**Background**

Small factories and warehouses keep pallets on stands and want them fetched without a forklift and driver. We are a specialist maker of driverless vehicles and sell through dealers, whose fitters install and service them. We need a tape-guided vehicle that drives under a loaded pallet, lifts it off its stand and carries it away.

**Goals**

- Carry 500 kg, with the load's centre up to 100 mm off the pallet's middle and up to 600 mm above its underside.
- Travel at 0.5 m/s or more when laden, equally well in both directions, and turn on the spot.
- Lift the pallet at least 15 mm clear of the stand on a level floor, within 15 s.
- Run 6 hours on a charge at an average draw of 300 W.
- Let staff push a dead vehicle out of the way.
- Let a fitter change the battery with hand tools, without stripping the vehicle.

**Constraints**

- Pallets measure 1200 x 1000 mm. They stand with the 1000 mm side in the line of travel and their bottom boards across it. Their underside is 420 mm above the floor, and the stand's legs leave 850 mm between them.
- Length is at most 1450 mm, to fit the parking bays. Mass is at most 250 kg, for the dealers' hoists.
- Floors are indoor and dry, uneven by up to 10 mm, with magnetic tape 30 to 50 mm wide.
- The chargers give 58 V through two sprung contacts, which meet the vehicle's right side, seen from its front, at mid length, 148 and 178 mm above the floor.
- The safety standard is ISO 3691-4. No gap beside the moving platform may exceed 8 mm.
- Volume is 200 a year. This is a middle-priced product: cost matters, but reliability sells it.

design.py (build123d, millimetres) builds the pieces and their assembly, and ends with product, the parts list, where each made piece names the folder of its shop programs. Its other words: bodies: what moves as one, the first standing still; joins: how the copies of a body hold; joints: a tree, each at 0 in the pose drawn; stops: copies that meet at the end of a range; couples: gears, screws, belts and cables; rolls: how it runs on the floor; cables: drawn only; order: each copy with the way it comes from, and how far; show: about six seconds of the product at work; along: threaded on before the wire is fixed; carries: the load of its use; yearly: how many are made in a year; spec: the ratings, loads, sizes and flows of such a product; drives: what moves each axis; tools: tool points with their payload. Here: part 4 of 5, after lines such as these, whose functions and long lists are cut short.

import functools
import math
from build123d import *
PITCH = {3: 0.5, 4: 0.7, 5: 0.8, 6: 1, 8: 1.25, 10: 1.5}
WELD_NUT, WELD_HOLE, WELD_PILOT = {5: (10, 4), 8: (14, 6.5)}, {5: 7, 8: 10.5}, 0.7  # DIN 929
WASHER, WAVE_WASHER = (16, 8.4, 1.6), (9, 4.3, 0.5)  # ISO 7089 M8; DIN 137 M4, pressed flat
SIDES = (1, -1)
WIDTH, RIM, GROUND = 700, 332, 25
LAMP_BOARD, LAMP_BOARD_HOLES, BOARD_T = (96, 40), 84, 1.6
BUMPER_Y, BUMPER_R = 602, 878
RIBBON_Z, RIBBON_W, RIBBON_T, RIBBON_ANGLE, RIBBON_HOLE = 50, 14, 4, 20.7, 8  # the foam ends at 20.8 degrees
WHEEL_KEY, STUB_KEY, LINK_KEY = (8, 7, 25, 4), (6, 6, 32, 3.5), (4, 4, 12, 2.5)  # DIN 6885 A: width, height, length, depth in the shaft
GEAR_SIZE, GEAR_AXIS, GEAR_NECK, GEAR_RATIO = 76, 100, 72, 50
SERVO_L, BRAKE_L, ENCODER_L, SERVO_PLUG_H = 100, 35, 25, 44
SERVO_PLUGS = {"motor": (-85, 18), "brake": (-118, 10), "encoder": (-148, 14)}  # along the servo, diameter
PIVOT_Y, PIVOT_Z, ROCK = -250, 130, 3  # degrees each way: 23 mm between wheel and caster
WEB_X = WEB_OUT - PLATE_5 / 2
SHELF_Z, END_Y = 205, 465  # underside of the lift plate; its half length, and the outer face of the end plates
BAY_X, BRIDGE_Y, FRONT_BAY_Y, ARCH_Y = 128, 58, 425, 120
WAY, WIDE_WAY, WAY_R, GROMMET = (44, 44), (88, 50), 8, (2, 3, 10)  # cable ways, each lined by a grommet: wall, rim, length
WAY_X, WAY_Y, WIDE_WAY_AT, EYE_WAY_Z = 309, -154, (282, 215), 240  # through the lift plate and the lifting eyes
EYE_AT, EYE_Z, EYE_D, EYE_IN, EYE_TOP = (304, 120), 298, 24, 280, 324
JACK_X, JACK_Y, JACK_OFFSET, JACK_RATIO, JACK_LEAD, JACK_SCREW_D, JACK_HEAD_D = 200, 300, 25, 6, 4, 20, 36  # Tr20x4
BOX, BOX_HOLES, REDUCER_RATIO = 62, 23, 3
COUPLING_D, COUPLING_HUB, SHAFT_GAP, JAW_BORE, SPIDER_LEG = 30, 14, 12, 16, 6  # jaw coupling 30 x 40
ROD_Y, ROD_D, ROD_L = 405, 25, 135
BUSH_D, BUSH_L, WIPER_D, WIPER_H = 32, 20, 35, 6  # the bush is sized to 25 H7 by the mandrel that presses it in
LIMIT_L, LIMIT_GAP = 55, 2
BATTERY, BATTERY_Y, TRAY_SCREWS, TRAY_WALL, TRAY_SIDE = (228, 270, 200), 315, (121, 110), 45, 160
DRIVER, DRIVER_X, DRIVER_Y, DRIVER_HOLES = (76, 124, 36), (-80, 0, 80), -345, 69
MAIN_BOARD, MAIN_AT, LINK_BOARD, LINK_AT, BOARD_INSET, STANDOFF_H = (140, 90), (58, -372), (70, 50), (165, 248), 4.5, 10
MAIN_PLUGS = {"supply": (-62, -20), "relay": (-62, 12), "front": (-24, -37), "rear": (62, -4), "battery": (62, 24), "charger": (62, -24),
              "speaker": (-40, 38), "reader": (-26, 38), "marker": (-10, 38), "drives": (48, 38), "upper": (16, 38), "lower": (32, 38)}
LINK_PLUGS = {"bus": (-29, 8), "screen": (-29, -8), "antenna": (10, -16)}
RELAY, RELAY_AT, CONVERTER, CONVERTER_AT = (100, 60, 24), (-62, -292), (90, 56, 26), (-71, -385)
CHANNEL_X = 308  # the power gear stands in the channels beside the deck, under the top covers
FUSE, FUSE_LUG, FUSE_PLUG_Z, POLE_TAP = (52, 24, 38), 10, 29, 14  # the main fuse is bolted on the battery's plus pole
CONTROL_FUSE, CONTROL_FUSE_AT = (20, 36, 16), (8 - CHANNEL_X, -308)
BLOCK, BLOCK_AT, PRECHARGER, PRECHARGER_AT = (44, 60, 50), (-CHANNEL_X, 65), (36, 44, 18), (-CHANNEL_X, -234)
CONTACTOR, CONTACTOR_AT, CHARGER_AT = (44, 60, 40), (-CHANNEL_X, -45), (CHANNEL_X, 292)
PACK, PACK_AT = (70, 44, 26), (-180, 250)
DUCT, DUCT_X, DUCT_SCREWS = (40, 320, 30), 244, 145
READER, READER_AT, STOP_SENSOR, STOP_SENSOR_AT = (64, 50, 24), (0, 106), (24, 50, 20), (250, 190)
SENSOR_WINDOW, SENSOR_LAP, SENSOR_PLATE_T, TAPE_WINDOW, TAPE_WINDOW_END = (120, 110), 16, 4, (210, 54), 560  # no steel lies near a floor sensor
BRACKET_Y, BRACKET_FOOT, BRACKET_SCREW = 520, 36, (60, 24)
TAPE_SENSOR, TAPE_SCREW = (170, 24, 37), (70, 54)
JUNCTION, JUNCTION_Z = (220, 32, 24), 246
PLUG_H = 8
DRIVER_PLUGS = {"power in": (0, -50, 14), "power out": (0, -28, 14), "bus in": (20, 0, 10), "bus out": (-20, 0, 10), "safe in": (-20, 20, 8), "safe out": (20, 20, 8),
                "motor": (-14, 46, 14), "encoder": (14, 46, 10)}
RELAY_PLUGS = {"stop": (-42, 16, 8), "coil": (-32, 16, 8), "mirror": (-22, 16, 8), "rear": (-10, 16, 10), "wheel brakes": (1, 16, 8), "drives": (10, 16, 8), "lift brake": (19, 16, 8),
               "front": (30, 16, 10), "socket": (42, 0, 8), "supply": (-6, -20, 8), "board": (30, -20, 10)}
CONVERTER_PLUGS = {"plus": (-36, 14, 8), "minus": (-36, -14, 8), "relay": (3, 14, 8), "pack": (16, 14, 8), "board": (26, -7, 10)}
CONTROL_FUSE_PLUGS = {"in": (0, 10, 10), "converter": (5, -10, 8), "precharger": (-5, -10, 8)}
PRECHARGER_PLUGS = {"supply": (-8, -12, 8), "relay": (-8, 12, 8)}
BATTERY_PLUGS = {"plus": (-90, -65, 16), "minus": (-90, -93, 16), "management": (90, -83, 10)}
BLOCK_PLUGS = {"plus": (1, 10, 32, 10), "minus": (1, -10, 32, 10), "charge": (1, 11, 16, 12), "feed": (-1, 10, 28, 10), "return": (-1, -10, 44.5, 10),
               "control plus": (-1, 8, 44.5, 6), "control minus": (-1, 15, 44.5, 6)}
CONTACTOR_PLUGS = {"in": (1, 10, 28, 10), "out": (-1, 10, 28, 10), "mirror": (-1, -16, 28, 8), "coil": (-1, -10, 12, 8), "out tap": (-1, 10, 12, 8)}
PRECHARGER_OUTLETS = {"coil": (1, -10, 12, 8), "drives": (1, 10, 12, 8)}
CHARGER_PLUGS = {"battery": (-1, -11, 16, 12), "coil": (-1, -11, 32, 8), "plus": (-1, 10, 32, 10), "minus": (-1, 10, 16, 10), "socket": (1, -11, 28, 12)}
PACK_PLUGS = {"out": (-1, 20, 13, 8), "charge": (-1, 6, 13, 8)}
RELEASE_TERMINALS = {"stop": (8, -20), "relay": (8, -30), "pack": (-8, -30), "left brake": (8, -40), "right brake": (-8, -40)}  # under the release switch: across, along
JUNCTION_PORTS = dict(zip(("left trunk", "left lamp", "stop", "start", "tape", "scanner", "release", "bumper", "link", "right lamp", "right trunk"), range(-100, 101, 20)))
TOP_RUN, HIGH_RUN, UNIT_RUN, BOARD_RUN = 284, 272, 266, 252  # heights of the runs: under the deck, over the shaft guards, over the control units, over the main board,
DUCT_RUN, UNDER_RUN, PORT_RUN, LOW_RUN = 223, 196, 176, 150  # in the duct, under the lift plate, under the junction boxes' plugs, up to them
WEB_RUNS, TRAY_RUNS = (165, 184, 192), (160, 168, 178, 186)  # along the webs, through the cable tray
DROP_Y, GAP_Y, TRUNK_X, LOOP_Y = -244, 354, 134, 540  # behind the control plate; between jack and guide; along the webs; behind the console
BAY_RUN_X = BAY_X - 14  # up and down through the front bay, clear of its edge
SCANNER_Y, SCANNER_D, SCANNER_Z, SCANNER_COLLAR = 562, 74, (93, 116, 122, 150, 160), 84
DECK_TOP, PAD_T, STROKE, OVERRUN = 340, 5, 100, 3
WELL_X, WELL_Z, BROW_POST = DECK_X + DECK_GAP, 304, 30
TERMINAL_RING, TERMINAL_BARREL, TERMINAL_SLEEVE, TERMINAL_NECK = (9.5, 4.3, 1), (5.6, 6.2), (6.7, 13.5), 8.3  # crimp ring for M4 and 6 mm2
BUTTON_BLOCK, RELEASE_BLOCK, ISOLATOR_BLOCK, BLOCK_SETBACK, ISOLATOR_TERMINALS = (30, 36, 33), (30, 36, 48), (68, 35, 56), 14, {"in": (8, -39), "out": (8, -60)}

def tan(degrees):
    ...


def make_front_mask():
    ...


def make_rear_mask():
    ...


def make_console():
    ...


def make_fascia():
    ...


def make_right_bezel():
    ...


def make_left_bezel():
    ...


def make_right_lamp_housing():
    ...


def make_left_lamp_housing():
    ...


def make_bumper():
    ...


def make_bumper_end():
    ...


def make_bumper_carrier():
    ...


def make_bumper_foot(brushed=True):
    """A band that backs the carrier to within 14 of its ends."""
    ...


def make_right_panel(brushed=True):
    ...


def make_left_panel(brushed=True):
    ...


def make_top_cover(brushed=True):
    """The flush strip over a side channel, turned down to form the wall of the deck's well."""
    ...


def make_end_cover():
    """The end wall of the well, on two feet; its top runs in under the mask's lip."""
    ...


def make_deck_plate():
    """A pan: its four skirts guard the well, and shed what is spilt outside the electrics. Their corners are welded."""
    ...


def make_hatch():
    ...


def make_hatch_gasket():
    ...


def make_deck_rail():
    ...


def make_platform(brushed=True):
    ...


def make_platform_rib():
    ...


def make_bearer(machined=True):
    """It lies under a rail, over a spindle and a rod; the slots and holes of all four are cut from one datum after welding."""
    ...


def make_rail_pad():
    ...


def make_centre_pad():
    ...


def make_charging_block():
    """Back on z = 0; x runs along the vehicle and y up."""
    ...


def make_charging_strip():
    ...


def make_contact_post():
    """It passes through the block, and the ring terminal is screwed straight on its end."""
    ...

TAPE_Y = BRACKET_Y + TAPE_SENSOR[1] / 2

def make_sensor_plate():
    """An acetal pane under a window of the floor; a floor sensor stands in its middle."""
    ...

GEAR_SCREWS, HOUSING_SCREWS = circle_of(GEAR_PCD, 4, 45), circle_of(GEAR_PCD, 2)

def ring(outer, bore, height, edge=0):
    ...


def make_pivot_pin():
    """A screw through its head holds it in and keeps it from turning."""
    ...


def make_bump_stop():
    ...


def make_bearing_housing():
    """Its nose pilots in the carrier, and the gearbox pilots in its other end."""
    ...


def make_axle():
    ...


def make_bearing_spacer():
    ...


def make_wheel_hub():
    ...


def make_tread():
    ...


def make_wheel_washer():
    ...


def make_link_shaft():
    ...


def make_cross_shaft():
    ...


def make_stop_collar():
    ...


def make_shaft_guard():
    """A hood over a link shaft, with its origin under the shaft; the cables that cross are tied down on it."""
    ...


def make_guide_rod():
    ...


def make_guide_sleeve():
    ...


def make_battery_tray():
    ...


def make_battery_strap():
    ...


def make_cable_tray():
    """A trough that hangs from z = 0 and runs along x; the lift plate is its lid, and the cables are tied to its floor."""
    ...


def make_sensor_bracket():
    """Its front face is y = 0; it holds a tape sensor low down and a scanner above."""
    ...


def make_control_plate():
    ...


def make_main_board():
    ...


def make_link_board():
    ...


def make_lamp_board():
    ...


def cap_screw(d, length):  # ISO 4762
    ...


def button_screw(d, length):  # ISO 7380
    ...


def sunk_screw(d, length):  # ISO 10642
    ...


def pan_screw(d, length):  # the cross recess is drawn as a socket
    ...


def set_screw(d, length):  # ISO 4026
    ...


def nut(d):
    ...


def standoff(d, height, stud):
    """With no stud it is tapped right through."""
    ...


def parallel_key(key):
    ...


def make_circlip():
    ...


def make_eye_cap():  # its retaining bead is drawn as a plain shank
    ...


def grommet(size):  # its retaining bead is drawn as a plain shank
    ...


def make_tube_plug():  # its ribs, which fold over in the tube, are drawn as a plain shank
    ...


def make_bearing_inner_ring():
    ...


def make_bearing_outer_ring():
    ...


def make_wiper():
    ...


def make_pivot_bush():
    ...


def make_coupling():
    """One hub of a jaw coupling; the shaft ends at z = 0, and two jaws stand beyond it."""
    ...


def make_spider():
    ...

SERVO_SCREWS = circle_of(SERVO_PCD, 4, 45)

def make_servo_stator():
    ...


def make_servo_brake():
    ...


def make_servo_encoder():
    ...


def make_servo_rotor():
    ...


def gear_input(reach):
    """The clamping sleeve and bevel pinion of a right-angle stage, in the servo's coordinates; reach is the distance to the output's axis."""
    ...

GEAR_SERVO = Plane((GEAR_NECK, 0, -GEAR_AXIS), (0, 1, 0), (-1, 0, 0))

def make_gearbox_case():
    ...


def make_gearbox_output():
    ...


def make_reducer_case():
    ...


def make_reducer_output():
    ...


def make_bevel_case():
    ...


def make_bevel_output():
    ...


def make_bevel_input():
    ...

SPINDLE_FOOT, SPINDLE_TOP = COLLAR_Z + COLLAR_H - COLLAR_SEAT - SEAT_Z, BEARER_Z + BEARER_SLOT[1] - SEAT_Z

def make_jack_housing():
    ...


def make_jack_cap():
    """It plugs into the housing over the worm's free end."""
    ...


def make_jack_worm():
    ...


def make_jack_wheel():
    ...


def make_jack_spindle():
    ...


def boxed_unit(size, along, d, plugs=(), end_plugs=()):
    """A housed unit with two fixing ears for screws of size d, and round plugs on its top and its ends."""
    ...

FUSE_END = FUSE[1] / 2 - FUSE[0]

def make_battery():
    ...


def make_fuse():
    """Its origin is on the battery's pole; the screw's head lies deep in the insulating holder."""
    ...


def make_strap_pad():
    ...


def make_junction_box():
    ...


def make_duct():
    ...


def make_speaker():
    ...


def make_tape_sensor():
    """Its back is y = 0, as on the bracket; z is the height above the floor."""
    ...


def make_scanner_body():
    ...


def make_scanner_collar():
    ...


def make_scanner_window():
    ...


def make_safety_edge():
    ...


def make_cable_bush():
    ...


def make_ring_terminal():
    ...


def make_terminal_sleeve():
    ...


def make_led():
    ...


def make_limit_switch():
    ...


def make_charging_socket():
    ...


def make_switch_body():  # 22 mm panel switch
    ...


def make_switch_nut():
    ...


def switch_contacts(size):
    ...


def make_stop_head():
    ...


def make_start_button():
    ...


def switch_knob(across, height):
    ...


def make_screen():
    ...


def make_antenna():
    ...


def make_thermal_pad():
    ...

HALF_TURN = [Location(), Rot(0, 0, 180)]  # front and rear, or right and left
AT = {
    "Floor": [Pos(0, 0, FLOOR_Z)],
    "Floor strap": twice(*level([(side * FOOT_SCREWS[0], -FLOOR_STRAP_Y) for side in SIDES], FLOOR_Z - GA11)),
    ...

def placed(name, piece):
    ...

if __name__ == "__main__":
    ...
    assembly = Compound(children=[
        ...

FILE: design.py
        *placed("Pivot bush", make_pivot_bush()),  # Pivot bush
        *placed("Pivot pin", make_pivot_pin()),  # Pivot pin
        *placed("Pin screw", cap_screw(6, 16)),  # Pin screw
        *placed("Bump stop", make_bump_stop()),  # Bump stop
        *placed("Bearing housing", make_bearing_housing()),  # Bearing housing
        *placed("Housing screw", cap_screw(6, 30)),  # Housing screw
        *placed("Bearing outer ring", make_bearing_outer_ring()),  # Bearing outer ring
        *placed("Bearing inner ring", make_bearing_inner_ring()),  # Bearing inner ring
        *placed("Bearing spacer", make_bearing_spacer()),  # Bearing spacer
        *placed("Axle", make_axle()),  # Axle
        *placed("Circlip", make_circlip()),  # Circlip
        *placed("Wheel key", parallel_key(WHEEL_KEY)),  # Wheel key
        *placed("Axle key", parallel_key(STUB_KEY)),  # Axle key
        *placed("Wheel hub", make_wheel_hub()),  # Wheel hub
        *placed("Tread", make_tread()),  # Tread
        *placed("Wheel washer", make_wheel_washer()),  # Wheel washer
        *placed("Wheel screw", cap_screw(8, 20)),  # Wheel screw
        *placed("Gearbox case", make_gearbox_case()),  # Gearbox case
        *placed("Gearbox output", make_gearbox_output()),  # Gearbox output
        *placed("Gearbox input", gear_input(GEAR_NECK)),  # Gearbox input
        *placed("Gearbox screw", cap_screw(6, 80)),  # Gearbox screw
        *placed("Servo stator", make_servo_stator()),  # Servo stator
        *placed("Servo rotor", make_servo_rotor()),  # Servo rotor
        *placed("Servo brake", make_servo_brake()),  # Servo brake
        *placed("Servo encoder", make_servo_encoder()),  # Servo encoder
        *placed("Servo screw", cap_screw(5, 16)),  # Servo screw
        *placed("Reducer case", make_reducer_case()),  # Reducer case
        *placed("Reducer output", make_reducer_output()),  # Reducer output
        *placed("Reducer input", gear_input(GEAR_NECK)),  # Reducer input
        *placed("Cross shaft", make_cross_shaft()),  # Cross shaft
        *placed("Bevel box case", make_bevel_case()),  # Bevel box case
        *placed("Bevel box input", make_bevel_input()),  # Bevel box input
        *placed("Bevel box output", make_bevel_output()),  # Bevel box output
        *placed("Box screw", cap_screw(6, 70)),  # Box screw
        *placed("Link shaft", make_link_shaft()),  # Link shaft
        *placed("Shaft key", parallel_key(LINK_KEY)),  # Shaft key
        *placed("Coupling", make_coupling()),  # Coupling
        *placed("Coupling spider", make_spider()),  # Coupling spider
        *placed("Coupling set screw", set_screw(4, 6)),  # Coupling set screw
        *placed("Jack housing", make_jack_housing()),  # Jack housing
        *placed("Jack cap", make_jack_cap()),  # Jack cap
        *placed("Jack worm", make_jack_worm()),  # Jack worm
        *placed("Jack worm wheel", make_jack_wheel()),  # Jack worm wheel
        *placed("Jack spindle", make_jack_spindle()),  # Jack spindle
        *placed("Jack thrust bearing", ring(37, 24.2, 9)),  # Jack thrust bearing
        *placed("Jack washer", ring(*WASHER)),  # Jack washer
        *placed("Jack bolt", cap_screw(8, 80)),  # Jack bolt
        *placed("Shaft guard", make_shaft_guard()),  # Shaft guard
        *placed("Guard screw", button_screw(4, 6)),  # Guard screw
        *placed("Stop collar", make_stop_collar()),  # Stop collar
        *placed("Collar screw", cap_screw(8, 25)),  # Collar screw
        *placed("Guide sleeve", make_guide_sleeve()),  # Guide sleeve
        *placed("Guide bush", ring(BUSH_D + 0.06, ROD_D, BUSH_L, 0.5)),  # Guide bush
        *placed("Rod wiper", make_wiper()),  # Rod wiper
        *placed("Sleeve screw", cap_screw(6, 16)),  # Sleeve screw
        *placed("Guide rod", make_guide_rod()),  # Guide rod
        *placed("Limit switch", make_limit_switch()),  # Limit switch
        *placed("Limit switch nut", nut(12)),  # Limit switch nut
        *placed("Deck plate", make_deck_plate()),  # Deck plate
        *placed("Deck rail", make_deck_rail()),  # Deck rail
        *placed("Tube plug", make_tube_plug()),  # Tube plug
        *placed("Platform", make_platform()),  # Platform
        *placed("Platform rib", make_platform_rib()),  # Platform rib

        *placed("Bearer", make_bearer()),  # Bearer
        *placed("Hatch", make_hatch()),  # Hatch
        *placed("Hatch gasket", make_hatch_gasket()),  # Hatch gasket
        *placed("Hatch screw", button_screw(4, 10)),  # Hatch screw
        *placed("Rail pad", make_rail_pad()),  # Rail pad
        *placed("Centre pad", make_centre_pad()),  # Centre pad
        *placed("Deck washer", ring(*WASHER)),  # Deck washer
        *placed("Deck screw", button_screw(8, 30)),  # Deck screw
        *placed("Top cover", make_top_cover()),  # Top cover
        *placed("Eye cap", make_eye_cap()),  # Eye cap
        *placed("End cover", make_end_cover()),  # End cover
        *placed("End cover screw", button_screw(5, 8)),  # End cover screw
        *placed("Post screw", button_screw(5, 8)),  # Post screw
        *placed("Cover screw", button_screw(5, 10)),  # Cover screw
        *placed("Right panel", make_right_panel()),  # Right panel
        *placed("Left panel", make_left_panel()),  # Left panel
        *placed("Panel screw", button_screw(5, 10)),  # Panel screw
        *placed("Front mask", make_front_mask()),  # Front mask
        *placed("Rear mask", make_rear_mask()),  # Rear mask
        *placed("Brow post", standoff(5, BROW_POST, 0)),  # Brow post
        *placed("Mask screw", button_screw(5, 12)),  # Mask screw
        *placed("Fascia", make_fascia()),  # Fascia
        *placed("Right bezel", make_right_bezel()),  # Right bezel
        *placed("Left bezel", make_left_bezel()),  # Left bezel
        *placed("Right lamp housing", make_right_lamp_housing()),  # Right lamp housing
        *placed("Left lamp housing", make_left_lamp_housing()),  # Left lamp housing
        *placed("Lamp screw", pan_screw(2.2, 9.5)),  # Lamp screw
        *placed("Lamp board", make_lamp_board()),  # Lamp board
        *placed("LED", make_led()),  # LED
        *placed("Lamp board screw", pan_screw(2.2, 6.5)),  # Lamp board screw
        *placed("Bumper", make_bumper()),  # Bumper
        *placed("Bumper end", make_bumper_end()),  # Bumper end
        *placed("Bumper carrier", make_bumper_carrier()),  # Bumper carrier
        *placed("Bumper foot", make_bumper_foot()),  # Bumper foot
        *placed("Safety edge", make_safety_edge()),  # Safety edge
        *placed("Cable bush", make_cable_bush()),  # Cable bush
        *placed("Bumper screw", button_screw(6, 12)),  # Bumper screw
        *placed("Sensor bracket", make_sensor_bracket()),  # Sensor bracket
        *placed("Bracket screw", button_screw(4, 8)),  # Bracket screw
        *placed("Tape sensor", make_tape_sensor()),  # Tape sensor
        *placed("Scanner body", make_scanner_body()),  # Scanner body
        *placed("Scanner collar", make_scanner_collar()),  # Scanner collar
        *placed("Scanner window", make_scanner_window()),  # Scanner window
        *placed("Sensor screw", cap_screw(4, 10)),  # Sensor screw
        *placed("Junction box", make_junction_box()),  # Junction box
        *placed("Junction screw", button_screw(4, 8)),  # Junction screw
        *placed("Release pack", boxed_unit(PACK, 0, 4, end_plugs=PACK_PLUGS.values())),  # Release pack
        *placed("Pack screw", button_screw(4, 8)),  # Pack screw
        *placed("Sensor plate", make_sensor_plate()),  # Sensor plate
        *placed("Sensor plate screw", sunk_screw(4, 8)),  # Sensor plate screw
        *placed("Tag reader", boxed_unit(READER, 1, 4, [(0, 0, 12)])),  # Tag reader
        *placed("Stop sensor", boxed_unit(STOP_SENSOR, 1, 4, [(0, 0, 10)])),  # Stop sensor
        *placed("Floor sensor screw", sunk_screw(4, 12)),  # Floor sensor screw
        *placed("Floor sensor nut", nut(4)),  # Floor sensor nut
        *placed("Speaker", make_speaker()),  # Speaker
        *placed("Floor unit screw", button_screw(4, 8)),  # Floor unit screw
        *placed("Thermal pad", make_thermal_pad()),  # Thermal pad
        *placed("Servo drive", boxed_unit(DRIVER, 1, 4, DRIVER_PLUGS.values())),  # Servo drive
        *placed("Drive screw", cap_screw(4, 8)),  # Drive screw
        *placed("Contactor", boxed_unit(CONTACTOR, 1, 5, end_plugs=CONTACTOR_PLUGS.values())),  # Contactor
        *placed("Precharger", boxed_unit(PRECHARGER, 1, 5, PRECHARGER_PLUGS.values(), PRECHARGER_OUTLETS.values())),  # Precharger
        *placed("Charging contactor", boxed_unit(CONTACTOR, 1, 5, end_plugs=CHARGER_PLUGS.values())),  # Charging contactor
        *placed("Distribution block", boxed_unit(BLOCK, 1, 5, end_plugs=BLOCK_PLUGS.values())),  # Distribution block
        *placed("Fuse", make_fuse()),  # Fuse
        *placed("Fuse screw", cap_screw(8, 20)),  # Fuse screw
        *placed("Control fuse", boxed_unit(CONTROL_FUSE, 1, 5, CONTROL_FUSE_PLUGS.values())),  # Control fuse
        *placed("Power screw", cap_screw(5, 10)),  # Power screw
        *placed("Wiring duct", make_duct()),  # Wiring duct
        *placed("Duct screw", button_screw(4, 8)),  # Duct screw
        *placed("Cable tray", make_cable_tray()),  # Cable tray
        *placed("Cable tray screw", button_screw(4, 6)),  # Cable tray screw
        *placed("Grommet", grommet(WAY)),  # Grommet
        *placed("Wide grommet", grommet(WIDE_WAY)),  # Wide grommet
        *placed("Control plate", make_control_plate()),  # Control plate
        *placed("Control plate screw", cap_screw(6, 12)),  # Control plate screw
        *placed("Safety relay", boxed_unit(RELAY, 0, 4, RELAY_PLUGS.values())),  # Safety relay
        *placed("Converter", boxed_unit(CONVERTER, 0, 4, CONVERTER_PLUGS.values())),  # Converter
        *placed("Unit screw", button_screw(4, 8)),  # Unit screw
        *placed("Board standoff", standoff(3, STANDOFF_H, 6)),  # Board standoff
        *placed("Main board", make_main_board()),  # Main board
        *placed("Link board", make_link_board()),  # Link board
        *placed("Board screw", pan_screw(3, 6)),  # Board screw
        *placed("Battery tray", make_battery_tray()),  # Battery tray
        *placed("Tray screw", button_screw(4, 6)),  # Tray screw
        *placed("Battery", make_battery()),  # Battery
        *placed("Battery strap", make_battery_strap()),  # Battery strap
        *placed("Strap pad", make_strap_pad()),  # Strap pad
        *placed("Strap screw", cap_screw(6, 10)),  # Strap screw
        *placed("Charging block", make_charging_block()),  # Charging block
        *placed("Charging strip", make_charging_strip()),  # Charging strip
        *placed("Contact post", make_contact_post()),  # Contact post
        *placed("Strip screw", sunk_screw(4, 16)),  # Strip screw
        *placed("Strip nut", nut(4)),  # Strip nut
        *placed("Terminal screw", cap_screw(4, 8)),  # Terminal screw
        *placed("Terminal washer", ring(*WAVE_WASHER)),  # Terminal washer
        *placed("Ring terminal", make_ring_terminal()),  # Ring terminal
        *placed("Terminal sleeve", make_terminal_sleeve()),  # Terminal sleeve
        *placed("Block screw", sunk_screw(4, 16)),  # Block screw
        *placed("Block nut", nut(4)),  # Block nut
        *placed("Charging socket", make_charging_socket()),  # Charging socket
        *placed("Socket screw", button_screw(4, 10)),  # Socket screw
        *placed("Socket nut", nut(4)),  # Socket nut
        *placed("Console", make_console()),  # Console
        *placed("Console screw", pan_screw(2.9, 9.5)),  # Console screw
        *placed("Touch screen", make_screen()),  # Touch screen
        *placed("Antenna", make_antenna()),  # Antenna
        *placed("Antenna nut", nut(12)),  # Antenna nut
        *placed("Stop button body", make_switch_body()),  # Stop button body
        *placed("Stop button head", make_stop_head()),  # Stop button head
        *placed("Stop button nut", make_switch_nut()),  # Stop button nut
        *placed("Stop button contacts", switch_contacts(BUTTON_BLOCK)),  # Stop button contacts
        *placed("Start button body", make_switch_body()),  # Start button body
        *placed("Start button cap", make_start_button()),  # Start button cap
        *placed("Start button nut", make_switch_nut()),  # Start button nut
        *placed("Start button contacts", switch_contacts(BUTTON_BLOCK)),  # Start button contacts
        *placed("Release switch body", make_switch_body()),  # Release switch body
        *placed("Release switch knob", switch_knob(28, 18)),  # Release switch knob
        *placed("Release switch nut", make_switch_nut()),  # Release switch nut
        *placed("Release switch contacts", switch_contacts(RELEASE_BLOCK)),  # Release switch contacts
        *placed("Isolator body", make_switch_body()),  # Isolator body
        *placed("Isolator knob", switch_knob(40, 29)),  # Isolator knob
        *placed("Isolator nut", make_switch_nut()),  # Isolator nut
        *placed("Isolator contacts", switch_contacts(ISOLATOR_BLOCK)),  # Isolator contacts
    ])


# ---------------------------------------------------------------- lists for the product

UP, DOWN, RIGHT, LEFT, AHEAD, BACK = [0, 0, 1], [0, 0, -1], [1, 0, 0], [-1, 0, 0], [0, -1, 0], [0, 1, 0]
STEEL, SHEET, STAINLESS, SHAFT_STEEL, ALLOY, ALLOY_SHEET = "mild steel S235", "steel DC01", "stainless steel 304", "steel C45", "aluminium 6061-T6", "aluminium 5052-H32"
ORANGE, BLACK, SILVER, FRAME_PAINT, BRUSHED = "#ff6a14 paint", "#101016 plastic", "#e2e2de paint", "dark grey paint", "stainless steel"
CASTER = "twin-wheel swivel castor, top plate 100 x 85, 100 x 24 polyurethane, 300 kg"
SERVO = "brushless servo motor 48 V 400 W, 3000 rpm, 1.27 N m, with 24 V power-off brake of 0.64 N m and 2500-line encoder"
GEARBOX = "right-angle planetary gearbox 50:1, 110 N m peak, hollow output 20"
REDUCER = "right-angle bevel reducer 3:1, hollow output 12.7"
BEVEL_BOX = "bevel gearbox 1:1, through shaft 12"
JACK = "screw jack 5 kN, worm gearbox 6:1 with rising lead screw Tr20x4, 100 stroke"
SCANNER = "safety laser scanner, 24 V 4 W, two OSSD outputs, NPN warning output, a monitored pair of opposed inputs that chooses between two fields"
STOP_BUTTON = "mushroom emergency stop switch, 22 mm hole, 2 NC, 24 V 3 A"
START_BUTTON = "flush push button switch, 22 mm hole, 1 NO, 24 V 3 A"
ISOLATOR_SWITCH = "rotary battery isolator switch, 22 mm hole, 48 V DC 40 A"
RELEASE_SWITCH = "two-position selector switch, 22 mm hole, 2 changeover contacts (break before make) and 1 NC, 24 V 3 A"
RING_TERMINAL = "crimp ring terminal M4, yellow, 4-6 mm2"


def made(folder, material, finish, **more):
    return {"folder": folder, "material": material, "finish": finish, **more}


def bought(name, material, finish, grams, **more):
    return {"bought": name, "material": material, "finish": finish, "grams": grams, **more}


def thread(d, start, end, pitch=None, male=False):
    return {"male": male, "d": d, "pitch": pitch or PITCH[d], "from": list(start), "to": list(end)}


def threads(d, points, start, end, pitch=None, male=False):
    return [thread(d, (x, y, start), (x, y, end), pitch, male) for x, y in points]


def servo_threads(face):
    return [thread(5, face.from_local_coords((x, y, 0)), face.from_local_coords((x, y, 11))) for x, y in SERVO_SCREWS]


def standoff_threads(d, height, stud):
    return [thread(d, (0, 0, 0), (0, 0, -stud), male=True), thread(d, (0, 0, height), (0, 0, height - 2.4 * d))]


def weld_nut_threads(d):
    return threads(d, [(0, 0)], -WELD_PILOT, WELD_NUT[d][1])


def back_threads(screw_at, y):
    return [thread(4, (side * screw_at[0], y, screw_at[1]), (side * screw_at[0], y - 9, screw_at[1])) for side in SIDES]


SWITCH_THREAD = threads(22, [(0, 0)], -0.5, -13, 1.5, male=True)
GEAR_THREADS = [*threads(6, GEAR_SCREWS, 0, -14), *servo_threads(GEAR_SERVO)]
SPINDLE_THREADS = [*threads(8, [(0, 0)], SPINDLE_TOP, SPINDLE_TOP - 26), *threads(8, [(0, 0)], SPINDLE_FOOT, SPINDLE_FOOT + 20)]


def every(*names):
    return [f"{name}-{k + 1}" for name in names for k in range(len(AT[name]))]


def share(k, of, *names):
    """The copies of these pieces that belong to the k-th of so many equal units."""
    return [copy for name in names for copy in every(name)[k * len(AT[name]) // of:(k + 1) * len(AT[name]) // of]]


def place_of(copy):
    name, _, number = copy.rpartition("-")
    return AT[name][int(number) - 1]


def origin(copy, *at):
    return [round(v, 3) for v in (place_of(copy) * Pos(*(at or (0, 0, 0)))).position]


def axis_of(copy, sign=1):
    return [round(sign * v, 5) + 0 for v in place_of(copy).z_axis.direction]


def put(copies, way=None, travel=60):
    return {"put": copies, "from": way, "travel": travel} if way else {"put": copies}


def fit(copies, travel, sign=1):
    """Steps that bring each copy in along its own axis."""
    ways = {tuple(axis_of(copy, sign)): None for copy in copies}
    return [put([copy for copy in copies if tuple(axis_of(copy, sign)) == way], list(way), travel) for way in ways]


def group(name, steps, way=None, travel=60, **more):
    return [{"group": name, "steps": steps}, {**put([f"@{name}"], way, travel), **more}]


def joined(first, second, how):
    """Each copy of the first list with its share of the second."""
    return [[a, b, how] for k, a in enumerate(first) for b in second[k * len(second) // len(first):(k + 1) * len(second) // len(first)]]


HANDS, CORNERS = ("right", "left"), ("right rear", "right front", "left rear", "left front")
JACK_CORNERS = ("right rear", "right front", "left front", "left rear")
SERVO_CASE = ("Servo stator", "Servo brake", "Servo encoder")
SERVO_PARTS = (*SERVO_CASE, "Servo rotor")
JACK_PARTS = ("Jack housing", "Jack cap", "Jack worm", "Jack worm wheel", "Jack spindle", "Jack thrust bearing")
COUPLING_PARTS = ("Coupling", "Coupling spider", "Coupling set screw")
ROCKER_PARTS = ("Carrier", "Rocker seat", "Pivot boss", "Pivot bush", "Bump stop", "Bearing housing", "Housing screw", "Bearing outer ring", "Gearbox case", "Gearbox screw")

bodies = {"frame": ["Floor-1"]}
joints, couples, stops = [], [], []


def hinge(name, on, copy, copies, sign=1, **more):
    bodies[name] = copies
    joints.append({"name": name, "type": "hinge", "on": on, "moves": name, "at": origin(copy), "axis": axis_of(copy, sign), **more})


def slide(name, copy, way, travel, copies, **more):
    bodies[name] = copies
    joints.append({"name": name, "type": "slide", "on": "frame", "moves": name, "at": origin(copy), "axis": way, "range": travel, **more})


def geared(follows, drive, ratio, *between):
    couples.append({"follows": follows, "drive": drive, "ratio": ratio, "between": list(between), "unit": True})


slide("lift", "Deck plate-1", UP, [0, STROKE], every("Deck plate", "Deck rail", "Tube plug", "Platform", "Platform rib", "Bearer", "Rail pad", "Centre pad", "Deck washer", "Deck screw",
                                                     "Hatch", "Hatch gasket", "Hatch screw", "Guide rod", "Jack spindle", "Stop collar", "Collar screw"))
for k, hand in enumerate(HANDS):
    n, floating = k + 1, f"{hand} suspension"
    hinge(floating, "frame", f"Pivot boss-{n}", [*share(k, 2, *ROCKER_PARTS), *share(k, 3, *SERVO_CASE, "Servo screw"), *share(2 * k + 1, 4, "Caster plate", "Caster screw")], SIDES[k], range=[-ROCK, ROCK])
    hinge(f"{hand} wheel", floating, f"Axle-{n}", share(k, 2, "Axle", "Bearing inner ring", "Bearing spacer", "Circlip", "Wheel key", "Axle key", "Wheel hub", "Tread", "Wheel washer", "Wheel screw", "Gearbox output"), SIDES[k])
    hinge(f"{hand} rotor", floating, f"Servo rotor-{n}", [f"Servo rotor-{n}", f"Gearbox input-{n}"])
    geared(f"{hand} rotor", f"{hand} wheel", SIDES[k] * GEAR_RATIO, f"Gearbox input-{n}", f"Gearbox output-{n}")
    stops += [{"joint": floating, "at": at, "between": [pad, "Lift plate-1"]} for at, pad in zip((ROCK, -ROCK), share(k, 2, "Bump stop"))]
    hinge(f"{hand} link shafts", "frame", f"Bevel box output-{n}", [*share(k, 2, "Bevel box output", "Link shaft", "Jack worm"), *every("Shaft key")[4 * k:4 * n], *share(2 * k, 5, *COUPLING_PARTS), *share(2 * k + 1, 5, *COUPLING_PARTS)], SIDES[k])
for k, corner in enumerate(CORNERS):
    n = k + 1
    hinge(f"{corner} swivel", f"{HANDS[k // 2]} suspension" if k % 2 else "frame", f"Caster fork-{n}", [f"Caster fork-{n}"])
    hinge(f"{corner} caster", f"{corner} swivel", f"Caster wheels-{n}", [f"Caster wheels-{n}"])
    hinge(f"{JACK_CORNERS[k]} jack", "frame", f"Jack worm wheel-{n}", [f"Jack worm wheel-{n}"])
hinge("cross shaft", "frame", "Cross shaft-1", [*every("Cross shaft", "Reducer output", "Bevel box input"), *every("Shaft key")[8:], *share(4, 5, *COUPLING_PARTS)])
hinge("lift rotor", "frame", "Servo rotor-3", ["Servo rotor-3", "Reducer input-1"])
geared("right rear jack", "lift", -360 / JACK_LEAD, "Jack worm wheel-1", "Jack spindle-1")
geared("right link shafts", "right rear jack", JACK_RATIO, "Jack worm-1", "Jack worm wheel-1")
geared("right front jack", "right link shafts", 1 / JACK_RATIO, "Jack worm wheel-2", "Jack worm-2")
geared("cross shaft", "right link shafts", 1, "Bevel box input-1", "Bevel box output-1")
geared("left link shafts", "cross shaft", 1, "Bevel box output-2", "Bevel box input-2")
geared("left front jack", "left link shafts", 1 / JACK_RATIO, "Jack worm wheel-3", "Jack worm-3")
geared("left rear jack", "left link shafts", 1 / JACK_RATIO, "Jack worm wheel-4", "Jack worm-4")
geared("lift rotor", "cross shaft", REDUCER_RATIO, "Reducer input-1", "Reducer output-1")
for name, head in (("side stop button", "Stop button head-1"), ("rear stop button", "Stop button head-2"), ("start button", "Start button cap-1")):
    slide(name, head, axis_of(head, -1), [0, 4], [head])
for name, piece in (("isolator", "Isolator"), ("brake release", "Release switch")):
    hinge(name, "frame", f"{piece} knob-1", [f"{piece} knob-1"], range=[0, 90], holds_by=[f"{piece} knob-1", f"{piece} body-1"])

# Chassis, rockers, forks and bumper carriers are MIG welded, their nuts projection welded, the deck is TIG welded; the contact posts are silver soldered.
# Machine screws carry a dry locking patch.
SIDE_PLATES = every("Right side plate", "Left side plate")
joins = [
    *joined(["Floor-1"], [*every("Web", "Floor strap"), *SIDE_PLATES], "weld"), *joined(["Lift plate-1"], [*every("Web", "End plate", "Plate weld nut", "Side gusset", "Lifting eye"), *SIDE_PLATES], "weld"),
    *joined(every("Web"), every("Caster seat"), "weld"), *[join for name in ("Caster seat", "Side weld nut", "Side gusset", "Lifting eye") for join in joined(SIDE_PLATES, every(name), "weld")],
    *joined(["Left side plate-1"], every("Pocket tube"), "weld"), *joined(every("Pocket tube"), every("Pocket floor"), "weld"),
    *joined(every("Fork base"), every("Pivot cheek"), "weld"), *joined(every("Carrier"), every("Pivot boss"), "weld"), *joined(every("Carrier"), every("Rocker seat"), "weld"), *joined(every("Bumper carrier"), every("Bumper foot"), "weld"),
    *joined(["Deck plate-1"], every("Deck rail", "Platform", "Platform rib", "Bearer"), "weld"), *joined(["Platform-1"], every("Deck rail"), "weld"),
    *joined(every("Pivot boss"), every("Pivot bush"), "press"), *joined(every("Bearing housing"), every("Bearing outer ring"), "press"), *joined(every("Axle"), every("Bearing inner ring"), "press"),
    *joined(every("Guide sleeve"), every("Guide bush"), "press"), *joined(every("Guide sleeve"), every("Rod wiper"), "press"), *joined(every("Jack housing"), every("Jack cap"), "press"),
    *joined(every("Deck rail") * 2, [f"Tube plug-{n}" for n in (1, 2, 4, 3)], "press"),
    *joined(["Lift plate-1", "Lifting eye-4", "Lifting eye-3", "Web-2", *every("Web")], every("Grommet"), "press"), *joined(["Lift plate-1"], every("Wide grommet"), "press"),
    *joined(every("Bumper carrier"), every("Cable bush"), "press"), *joined(every("Battery strap"), every("Strap pad"), "glue"),  # the pads are self-adhesive
    *joined(every("Tread"), every("Wheel hub"), "overmould"), *joined(every("Carrier"), every("Bump stop"), "glue"),  # bump stops: polychloroprene contact adhesive on degreased, primed zinc
    ["Hatch-1", "Hatch gasket-1", "glue"],  # polychloroprene contact adhesive on degreased, primed steel
    *joined(every("Top cover"), every("Eye cap"), "press"), *joined(every("Charging strip"), every("Contact post"), "solder"),
    *joined(every("Deck rail"), every("Rail pad"), "glue"), ["Platform-1", "Centre pad-1", "glue"],  # polychloroprene contact adhesive on degreased, primed steel
    *joined(every("Front mask", "Rear mask"), every("Fascia"), "glue"),  # two-part methacrylate adhesive on bare ABS; it fills the line between the two formed faces
    ["Console-1", "Touch screen-1", "glue"],  # by the screen's own adhesive gasket
    *[join for name in ("Safety edge", "Bumper", "Bumper end") for join in joined(every("Bumper carrier"), every(name), "glue")],  # elastic polyurethane adhesive on the keyed, primed powder coat
    *[join for name in ("Stop button", "Start button", "Release switch", "Isolator") for join in joined(every(f"{name} body"), every(f"{name} contacts"), "press")],  # the blocks latch on
    *joined(every("Lamp board"), every("LED"), "solder"),
]


def caster(k):
    return [put(share(k, 4, "Caster plate", "Caster fork", "Caster wheels"), DOWN, 130), put(share(k, 4, "Caster screw"), DOWN, 150)]


def floor_sensor(k, name):
    pane = [put(share(k, 2, "Sensor plate")), put([name], UP, 20), put(share(k, 2, "Floor sensor screw"), DOWN, 20), put(share(k, 2, "Floor sensor nut"), UP, 40)]
    return [*group(f"sensor pane {k + 1}", pane, DOWN, 50), put(share(k, 2, "Sensor plate screw"), DOWN, 20)]


def drive_unit(k):
    """One rocker is built on the bench with its spindle and caster, pinned in its fork and screwed under the lift plate; gearbox and wheel go on its axle."""
    def mine(*names):
        return share(k, 2, *names)

    out, inward, n, hand = [SIDES[k], 0, 0], [-SIDES[k], 0, 0], k + 1, HANDS[k]
    outer, inner = ([f"Bearing outer ring-{m}", f"Bearing inner ring-{m}"] for m in (2 * n - 1, 2 * n))
    spindle = [put(mine("Bearing housing")), put(outer, out, 30), put(mine("Axle"), out, 130), put(mine("Bearing spacer"), inward, 100), put(inner, inward, 70), put(mine("Circlip"), inward, 60),
               *fit(mine("Wheel key"), 12), {"put": mine("Axle key"), "path": [[8 * v for v in axis_of(f"Axle key-{n}")], [-SIDES[k] * 60, 0, 0]]}]
    rocker = [put(mine("Carrier")), put(mine("Pivot boss"), out, 50), put(mine("Rocker seat"), DOWN, 12), *fit(mine("Pivot bush"), 30), put(mine("Bump stop"), UP, 10),
              *group(f"{hand} spindle", spindle, inward, 70), put(mine("Housing screw"), out, 40), *caster(2 * k + 1),
              *group(f"{hand} fork", [put(mine("Fork base")), put(mine("Pivot cheek"), DOWN, 20)], UP, 80), put(mine("Pivot pin"), out, 120), put(mine("Pin screw"), out, 30)]
    return [*group(f"{hand} rocker", rocker, DOWN, 200), put(mine("Fork screw"), UP, 130),
            {"put": mine("Gearbox case", "Gearbox output", "Gearbox input"), "path": [[-SIDES[k] * 60, 0, 0], [0, -115, 0], [0, 0, 300]]}, put(mine("Gearbox screw"), out, 190),
            *group(f"{hand} road wheel", [put(mine("Wheel hub")), {"put": mine("Tread"), "in_place": "poured"}], out, 110),
            put(mine("Wheel washer"), out, 70), put(mine("Wheel screw"), out, 90)]


def lift_train():
    """Jacks and bevel boxes go on their seats one by one; each shaft drops in between two hubs that are slid back."""
    def hubs(*numbers):
        return [f"Coupling-{n}" for n in numbers]

    def shaft(k, name, steps):
        first, *own, last = share(k, 5, "Coupling")
        spiders = [put([spider], axis_of(hub), 15) for spider, hub in zip(share(k, 5, "Coupling spider"), own)]
        return group(name, [*steps, *fit(own, 20), *spiders], UP, 130, aside={hub: axis_of(hub, -SHAFT_GAP) for hub in (first, last)})

    steps = []
    for k, n in enumerate((4, 5, 12, 13)):
        steps += group(f"jack {k + 1}", [put(share(k, 4, *JACK_PARTS)), *fit(hubs(n), 20)], UP, 250)
    for k, numbers in enumerate(((1, 8, 20), (9, 16, 17))):
        steps += group(f"bevel box {k + 1}", [put(share(k, 2, "Bevel box case", "Bevel box input", "Bevel box output")), *fit(hubs(*numbers), 20)], UP, 130)
    steps += shaft(4, "lift motor", [put(every("Reducer case", "Reducer output", "Reducer input")), put(share(2, 3, *SERVO_PARTS), AHEAD, 40), put(share(2, 3, "Servo screw"), AHEAD, 180),
                                     *group("keyed cross shaft", [put(["Cross shaft-1"]), put(every("Shaft key")[8:], UP, 10)], RIGHT, 150)])
    for k in range(4):
        steps += shaft(k, f"link {k + 1}", [put([f"Link shaft-{k + 1}"]), put(every("Shaft key")[2 * k:2 * k + 2], UP, 10)])
    return [*steps, put(every("Jack washer"), UP, 20), put(every("Jack bolt", "Box screw"), UP, 90), put(every("Coupling set screw"), UP, 12),
            put(every("Stop collar"), DOWN, 90), put(every("Collar screw"), DOWN, 100), put(every("Shaft guard"), UP, 130), put(every("Guard screw"), UP, 130)]


def panel_switch(name, k):
    body, lock_ring, contacts = (f"{name} {part}-{k}" for part in ("body", "nut", "contacts"))
    moving = [f"{piece}-{k}" for piece in AT if piece.startswith(name) and piece.split()[-1] in ("head", "cap", "knob")]
    return [put([body, *moving], axis_of(body), 60), put([lock_ring], axis_of(body, -1), 22), put([contacts], axis_of(body, -1), 10)]


def vehicle_end(k):
    """Sensors, mask with its lamps, and bumper of the front (0) or the rear (1)."""
    def mine(*names):
        return share(k, 2, *names)

    end, out, inward = ("front", "rear")[k], (AHEAD, BACK)[k], (BACK, AHEAD)[k]
    sensors = [put(mine("Sensor bracket")), put(mine("Tape sensor"), out, 20), put(mine("Scanner body", "Scanner collar", "Scanner window"), out, 20), put(mine("Sensor screw"), inward, 50)]
    fascia = [put(mine("Fascia"))]
    for j, hand in enumerate(("Right", "Left")):
        lamp = 2 * k + j
        ahead, behind = axis_of(f"Lamp board-{lamp + 1}"), axis_of(f"Lamp board-{lamp + 1}", -1)
        fascia += [put(mine(f"{hand} bezel"), ahead, 15), put(mine(f"{hand} lamp housing"), behind, 15), *fit(share(lamp, 4, "Lamp screw"), 30),
                   *group(f"lamp board {lamp + 1}", [put(share(lamp, 4, "Lamp board")), put(share(lamp, 4, "LED"), ahead, 10)], behind, 25), put(share(lamp, 4, "Lamp board screw"), behind, 15)]
    mask = [put([("Front mask-1", "Rear mask-1")[k]]), *group(f"{end} fascia", fascia, out, 60)]
    if k:
        console = [put(["Console-1"]), put(["Touch screen-1"], out, 35), put(["Antenna-1"], out, 20), put(["Antenna nut-1"], inward, 30),
                   *panel_switch("Stop button", 2), *panel_switch("Start button", 1), *panel_switch("Release switch", 1)]
        mask += [*group("console", console, out, 50), *fit(every("Console screw"), 20)]
    bumper = [put(mine("Bumper carrier")), put(mine("Bumper foot"), inward, 20), put(mine("Cable bush"), inward, 10), put(mine("Safety edge"), out, 20), put(mine("Bumper"), out, 30), put(mine("Bumper end"), out, 30)]
    return [*group(f"{end} sensors", sensors, UP, 40), put(mine("Bracket screw"), UP, 30), put(mine("Junction box"), out, 20), put(mine("Junction screw"), out, 30),
            *group(f"{end} cover", [put(mine("End cover")), put(mine("Brow post"), out, 15), put(mine("Post screw"), inward, 15)], out, 60), put(mine("End cover screw"), UP, 130),
            *group(f"{end} mask", mask, out, 140), *fit(mine("Mask screw"), 20), *group(f"{end} bumper", bumper, out, 70), put(mine("Bumper screw"), DOWN, 20)]


def board(name, posts, way):
    return [put(every("Board standoff")[posts], way, 15), put([name], way, 15), put(every("Board screw")[posts], way, 15)]


order = [
    put(["Floor-1"]), put(every("Floor strap"), DOWN, 20), put(every("Web"), UP, 20), put(["Caster seat-1"], RIGHT, 20), put(["Caster seat-2"], LEFT, 20),
    *group("lift plate with nuts", [put(["Lift plate-1"]), put(every("Plate weld nut", "Side gusset"), DOWN, 10)], UP, 20), put(every("End plate", "Lifting eye"), UP, 20),
    *group("right wall", [put(SIDE_PLATES[:1]), *fit(share(0, 2, "Side weld nut"), 8)], RIGHT, 40),
    *group("left wall", [put(SIDE_PLATES[1:]), *fit(share(1, 2, "Side weld nut"), 8), put(every("Pocket tube"), RIGHT, 10), put(every("Pocket floor"), RIGHT, 10)], LEFT, 60),
    *fit(every("Grommet", "Wide grommet"), 15), put(every("Cable tray"), DOWN, 200), put(every("Cable tray screw"), DOWN, 200),
    *panel_switch("Stop button", 1), *panel_switch("Isolator", 1),
    put(["Charging socket-1"], RIGHT, 40), put(every("Socket screw"), RIGHT, 20), {"put": every("Socket nut"), "path": [[-40, 0, 0], [0, 0, 130]]},
    *caster(0), *caster(2), *drive_unit(0), *drive_unit(1),
    *[step for k in range(2) for step in ({"put": share(k, 3, *SERVO_PARTS), "path": [[0, -36, 0], [0, 0, 300]]}, put(share(k, 3, "Servo screw"), AHEAD, 170))],
    put(every("Limit switch"), LEFT, 70), put(every("Limit switch nut"), LEFT, 30),
    *floor_sensor(0, "Tag reader-1"), *floor_sensor(1, "Stop sensor-1"),
    put(every("Thermal pad", "Speaker"), UP, 300), put(every("Servo drive"), UP, 300), put(every("Drive screw", "Floor unit screw"), UP, 300),
    put(["Battery tray-1"], UP, 300), put(every("Tray screw"), UP, 300),
    *[step for k in range(4) for step in group(f"guide {k + 1}", [put(share(k, 4, "Guide sleeve")), put(share(k, 4, "Guide bush"), UP, 50), put(share(k, 4, "Rod wiper"), UP, 10)], UP, 130)], put(every("Sleeve screw"), UP, 130),
    *lift_train(),
    *[{"put": every(*names), "path": [[0, 0, 5], [shift, 0, 0], [0, 0, 130]]} for shift, names in ((12, ("Distribution block", "Contactor", "Precharger")), (-12, ("Charging contactor",)))],
    put(every("Control fuse", "Wiring duct"), UP, 130), put(every("Power screw", "Duct screw"), UP, 130),
    *group("controls", [put(["Control plate-1"]), put(every("Safety relay", "Converter"), UP, 20), put(every("Unit screw"), UP, 50), *board("Main board-1", slice(0, 4), UP)], UP, 130), put(every("Control plate screw"), UP, 130),
    *board("Link board-1", slice(4, 8), BACK), put(["Release pack-1"], BACK, 20), put(every("Pack screw"), BACK, 30),
    *group("right side", [put(["Right panel-1"]),
                          *group("contacts", [put(["Charging block-1"]), *[step for k in range(2) for step in group(f"contact {k + 1}", [put(share(k, 2, "Charging strip")), put(share(k, 2, "Contact post"), LEFT, 10)], RIGHT, 25)],
                                              put(every("Strip screw"), RIGHT, 25), put(every("Strip nut"), LEFT, 15)], RIGHT, 20),
                          put(every("Block screw"), RIGHT, 20), put(every("Block nut"), LEFT, 15),
                          *[put(share(k, 2, "Ring terminal", "Terminal sleeve"), LEFT, 15) for k in range(2)], put(every("Terminal washer"), LEFT, 15), put(every("Terminal screw"), LEFT, 15)], RIGHT, 50),
    put(["Left panel-1"], LEFT, 60), *fit(every("Panel screw"), 15),
    *vehicle_end(0), *vehicle_end(1),
    *group("lifting deck", [put(["Deck plate-1"]), put(every("Bearer"), DOWN, 90), put(every("Deck rail", "Platform rib"), UP, 20), put(["Platform-1"], UP, 40), *fit(every("Tube plug"), 20), put(every("Rail pad", "Centre pad"), UP, 10),
                            put(every("Guide rod"), DOWN, 90), put(every("Deck washer")[4:], UP, 50), put(every("Deck screw")[4:], UP, 50)], UP, 200),  # the rods' screws are tightened only once the deck is down
    put(every("Deck washer")[:4], UP, 60), put(every("Deck screw")[:4], UP, 60),
    put(["Battery-1"], UP, 310), *[step for k in range(2) for step in group(f"padded strap {k + 1}", [put(share(k, 2, "Battery strap")), put(share(k, 2, "Strap pad"), DOWN, 10)], UP, 130)], put(every("Strap screw"), UP, 130),
    put(every("Fuse"), UP, 100), put(every("Fuse screw"), UP, 100),
    *group("hatch", [put(["Hatch-1"]), put(["Hatch gasket-1"], DOWN, 10)], UP, 50), put(every("Hatch screw"), UP, 50),
    put(every("Top cover"), UP, 60), put(every("Cover screw", "Eye cap"), UP, 20),
]


# ---------------------------------------------------------------- cables

RED, MINUS, POWER, SIGNAL, SAFETY, FEEDBACK, BUS = "red rubber", "#1c1c1c rubber", "#e8641a rubber", "grey rubber", "yellow rubber", "#2f8a44 rubber", "#6a3d9a rubber"


def spot(copy, *at):
    return Vector(origin(copy, *at))


def top_plugs(copy, size, plugs):
    return {name: spot(copy, x, y, size[2] + PLUG_H) for name, (x, y, _) in plugs.items()}


def end_plugs(copy, size, plugs):
    return {name: spot(copy, x, end * (size[1] / 2 + PLUG_H), z) for name, (end, x, z, _) in plugs.items()}


def up(point, z):
    return Vector(point.X, point.Y, z)


def along(point, y):
    return Vector(point.X, y, point.Z)


def cable(d, finish, *corners, floats=None):
    """Straight runs joined by bends of over three diameters; floats: the body that carries its last bend."""
    corners = [Vector(c) for c in corners]
    ways = [(b - a).normalized() for a, b in zip(corners, corners[1:])]
    points = [(corners[0], ways[0])]
    for corner, a, b in zip(corners[1:], ways, ways[1:]):
        reach = 3.15 * d * tan(a.get_angle(b) / 2)
        points += [(corner - a * reach, a), (corner + b * reach, b)]
    points.append((corners[-1], ways[-1]))
    through = [["frame", [round(v, 1) for v in p], [round(v, 3) + 0 for v in way]] for p, way in points]
    for point in through[-3:] if floats else ():
        point[0] = floats
    return {"d": d, "finish": finish, "through": through}


def over(d, finish, start, end, z, *between, **more):
    """From one upright plug to another, at the height z."""
    return cable(d, finish, start, up(start, z), *[(x, y, z) for x, y in between], up(end, z), end, **more)


def main_plug(name):
    return spot("Main board-1", *MAIN_PLUGS[name], BOARD_T)


def dropped(d, finish, name, x, *corners):
    """From the main board down through the front bay at x, and on."""
    start = main_plug(name)
    return cable(d, finish, start, up(start, BOARD_RUN), (x, DROP_Y, BOARD_RUN), *corners)


def dip(start, y, z, x, end_y=None):
    """The corners of a run that goes along a side channel to y, down through the lift plate to z, and across to x."""
    return [start, along(start, y), (start.X, y, z), (x, end_y or y, z)]


def through_tray(corners, y, z, x):
    """The corners of a run that goes on along the left channel to y, down into the cable tray, and along it at the height z to x in the front bay."""
    return [*corners[:-1], *dip(Vector(corners[-1]), y, z, x)]


def to_controls(finish, corners, z, end, *between):
    """On from the cable tray, up behind the control plate, and over to a plug on it."""
    return cable(4, finish, *corners, up(Vector(corners[-1]), z), *[(x, y, z) for x, y in between], up(end, z), end)


def past_way(start, z, end):
    """From the contactor to the precharger, at the height z between the cables that go down into the tray."""
    return [start, along(start, start.Y - 6), (-CHANNEL_X, 12 - EYE_AT[1], z), (-CHANNEL_X, WAY_Y - WAY[1] / 2, z), along(end, end.Y + 6), end]


def along_web(side, z, start, end):
    return [(side * TRUNK_X, y, z) for y in (start, end)]


def from_controls(finish, start, z, side, drop, run, *corners):
    """From the control plate at the height z, down at drop, and along a web to the rear."""
    return cable(4, finish, start, up(start, z), *[(side * BAY_RUN_X, drop, height) for height in (z, run)], *along_web(side, run, drop + 30, END_Y + 28), *corners)


def brake_lead(side, start, end):
    """From the release switch along a web, and in a slack loop to a wheel's brake."""
    z = WEB_RUNS[2]
    return cable(4, SAFETY, start, up(start, z), *along_web(side, z, END_Y + 28, -BRIDGE_Y), (side * 62, -BRIDGE_Y - 40, z), (side * 62, end.Y + 30, z), up(end, z), end, floats=f"{HANDS[side < 0]} suspension")


def trunk(finish, start, z, drop, run, side, end):
    """From the control plate, down at drop and under the lift plate, to the junction box at the front (-1) or the rear (1)."""
    port = Vector(side * JUNCTION_PORTS["right trunk"], end * PORT_Y, PORT_Z)
    return cable(6, finish, start, up(start, z), (*drop, z), (*drop, run[0][2]), *run, up(port, LOW_RUN), port)


def from_port(k, d, finish, port, *corners):
    """From the junction box of the front (0) or the rear (1), laid out as at the front; it drops clear of its plug before it turns."""
    start = Vector(JUNCTION_PORTS[port], -PORT_Y, PORT_Z)
    return cable(d, finish, *[(HALF_TURN[k] * Pos(corner)).position for corner in (start, up(start, LOW_RUN - 10 if port == "scanner" else PORT_RUN), *corners)])


def end_cables(k):
    """To the lamps, sensors and bumper of one end."""
    tape, round_x, across_y = Vector(-TAPE_SCREW[0] - 6, -TAPE_Y, GROUND + TAPE_SENSOR[2] + PLUG_H), TAPE_SENSOR[0] / 2 + 12, -TAPE_WINDOW_END - 4
    return [from_port(k, 5, SAFETY, "scanner", (0, PLUG_H - BRACKET_Y, SCANNER_Z[3] - 10)),
            from_port(k, 4, SIGNAL, "tape", (tape.X, -PORT_Y - 20, 130), up(tape, 110), tape),
            from_port(k, 4, SAFETY, "bumper", (round_x, -PORT_Y, RIBBON_Z), (round_x, across_y, RIBBON_Z), (0, across_y, RIBBON_Z), (0, -BUMPER_Y, RIBBON_Z)),
            *[from_port(k, 4, SIGNAL, port, (side * WEB_X, -END_Y - 38, PORT_RUN), spot(lamp, 0, 0, -26), spot(lamp))
              for side, lamp, port in zip(SIDES, every("Lamp board"), ("right lamp", "left lamp"))]]


def under_block(copy, x=0, z=-BUTTON_BLOCK[2] + 8):
    """Where a lead enters the underside of a switch's contact block."""
    return spot(copy, x, -BUTTON_BLOCK[1] / 2, z - BLOCK_SETBACK)


def to_console(finish, port, end):
    end = (HALF_TURN[1] * Pos(end)).position
    return from_port(1, 4, finish, port, up(end, PORT_RUN), end)

def behind_console(d, finish, start, end):
    """From the link board, under the deck's skirt and the end cover, to the back of a fitting in the console."""
    bend, back = start + Vector(0, 3.25 * d), along(end, LOOP_Y)
    return cable(d, finish, start, bend, up(bend, SHELF_Z), up(back, SHELF_Z), back, end)


def charging_lead(finish, terminal, y, z, rise, end):
    """From a ring terminal, in a loop behind the wheel that lets the panel come off, up to the charging contactor."""
    start = spot(terminal, TERMINAL_NECK + TERMINAL_SLEEVE[1], 0, TERMINAL_BARREL[0] / 2)
    return cable(6, finish, *dip(start, y, z, end.X, rise), along(end, rise), end)


def through_duct(finish, start, x, y, z, *corners):
    """From the control plate, between jack and guide, and back through the duct."""
    return cable(4, finish, start, up(start, z), (JACK_X - 40, y, z), (x, y, z), (x, -DUCT[1] / 2 - 20, DUCT_RUN), *corners)


PORT_Y, PORT_Z = END_Y + JUNCTION[2] / 2, JUNCTION_Z - JUNCTION[1] / 2 - PLUG_H
battery, fuse, control_fuse = top_plugs("Battery-1", BATTERY, BATTERY_PLUGS), spot("Fuse-1", FUSE_END - PLUG_H, 0, FUSE_PLUG_Z), top_plugs("Control fuse-1", CONTROL_FUSE, CONTROL_FUSE_PLUGS)
relay, converter = top_plugs("Safety relay-1", RELAY, RELAY_PLUGS), top_plugs("Converter-1", CONVERTER, CONVERTER_PLUGS)
left_drive, lift_drive, right_drive = (top_plugs(copy, DRIVER, DRIVER_PLUGS) for copy in every("Servo drive"))
block, pack = end_plugs("Distribution block-1", BLOCK, BLOCK_PLUGS), end_plugs("Release pack-1", PACK, PACK_PLUGS)
precharger = top_plugs("Precharger-1", PRECHARGER, PRECHARGER_PLUGS) | end_plugs("Precharger-1", PRECHARGER, PRECHARGER_OUTLETS)
contactor, charger = end_plugs("Contactor-1", CONTACTOR, CONTACTOR_PLUGS), end_plugs("Charging contactor-1", CONTACTOR, CHARGER_PLUGS)
release = {name: under_block("Release switch contacts-1", *at) for name, at in RELEASE_TERMINALS.items()}
isolator = {name: spot("Isolator contacts-1", ISOLATOR_BLOCK[0] / 2, *at) for name, at in ISOLATOR_TERMINALS.items()}
right_servo, left_servo, lift_servo = ({name: spot(copy, 0, SERVO_PLUG_H, z) for name, (z, _) in SERVO_PLUGS.items()} for copy in every("Servo stator"))
link = {name: spot("Link board-1", *at, BOARD_T) for name, at in LINK_PLUGS.items()}
side_stop = spot("Stop button contacts-1", -BUTTON_BLOCK[0] / 2, 12, -21)
lower_limit, upper_limit = (spot(copy, 0, 0, LIMIT_L) for copy in every("Limit switch"))
socket, interlock, speaker = spot("Charging socket-1", 0, 0, -30), spot("Charging socket-1", 16, 0, -30), spot("Speaker-1", 0, 0, 33)
reader, marker = spot("Tag reader-1", 0, 0, READER[2] + PLUG_H), spot("Stop sensor-1", 0, 0, STOP_SENSOR[2] + PLUG_H)
feed, back = (left_drive["power in"] + Vector(0, end * 3.5) for end in SIDES)
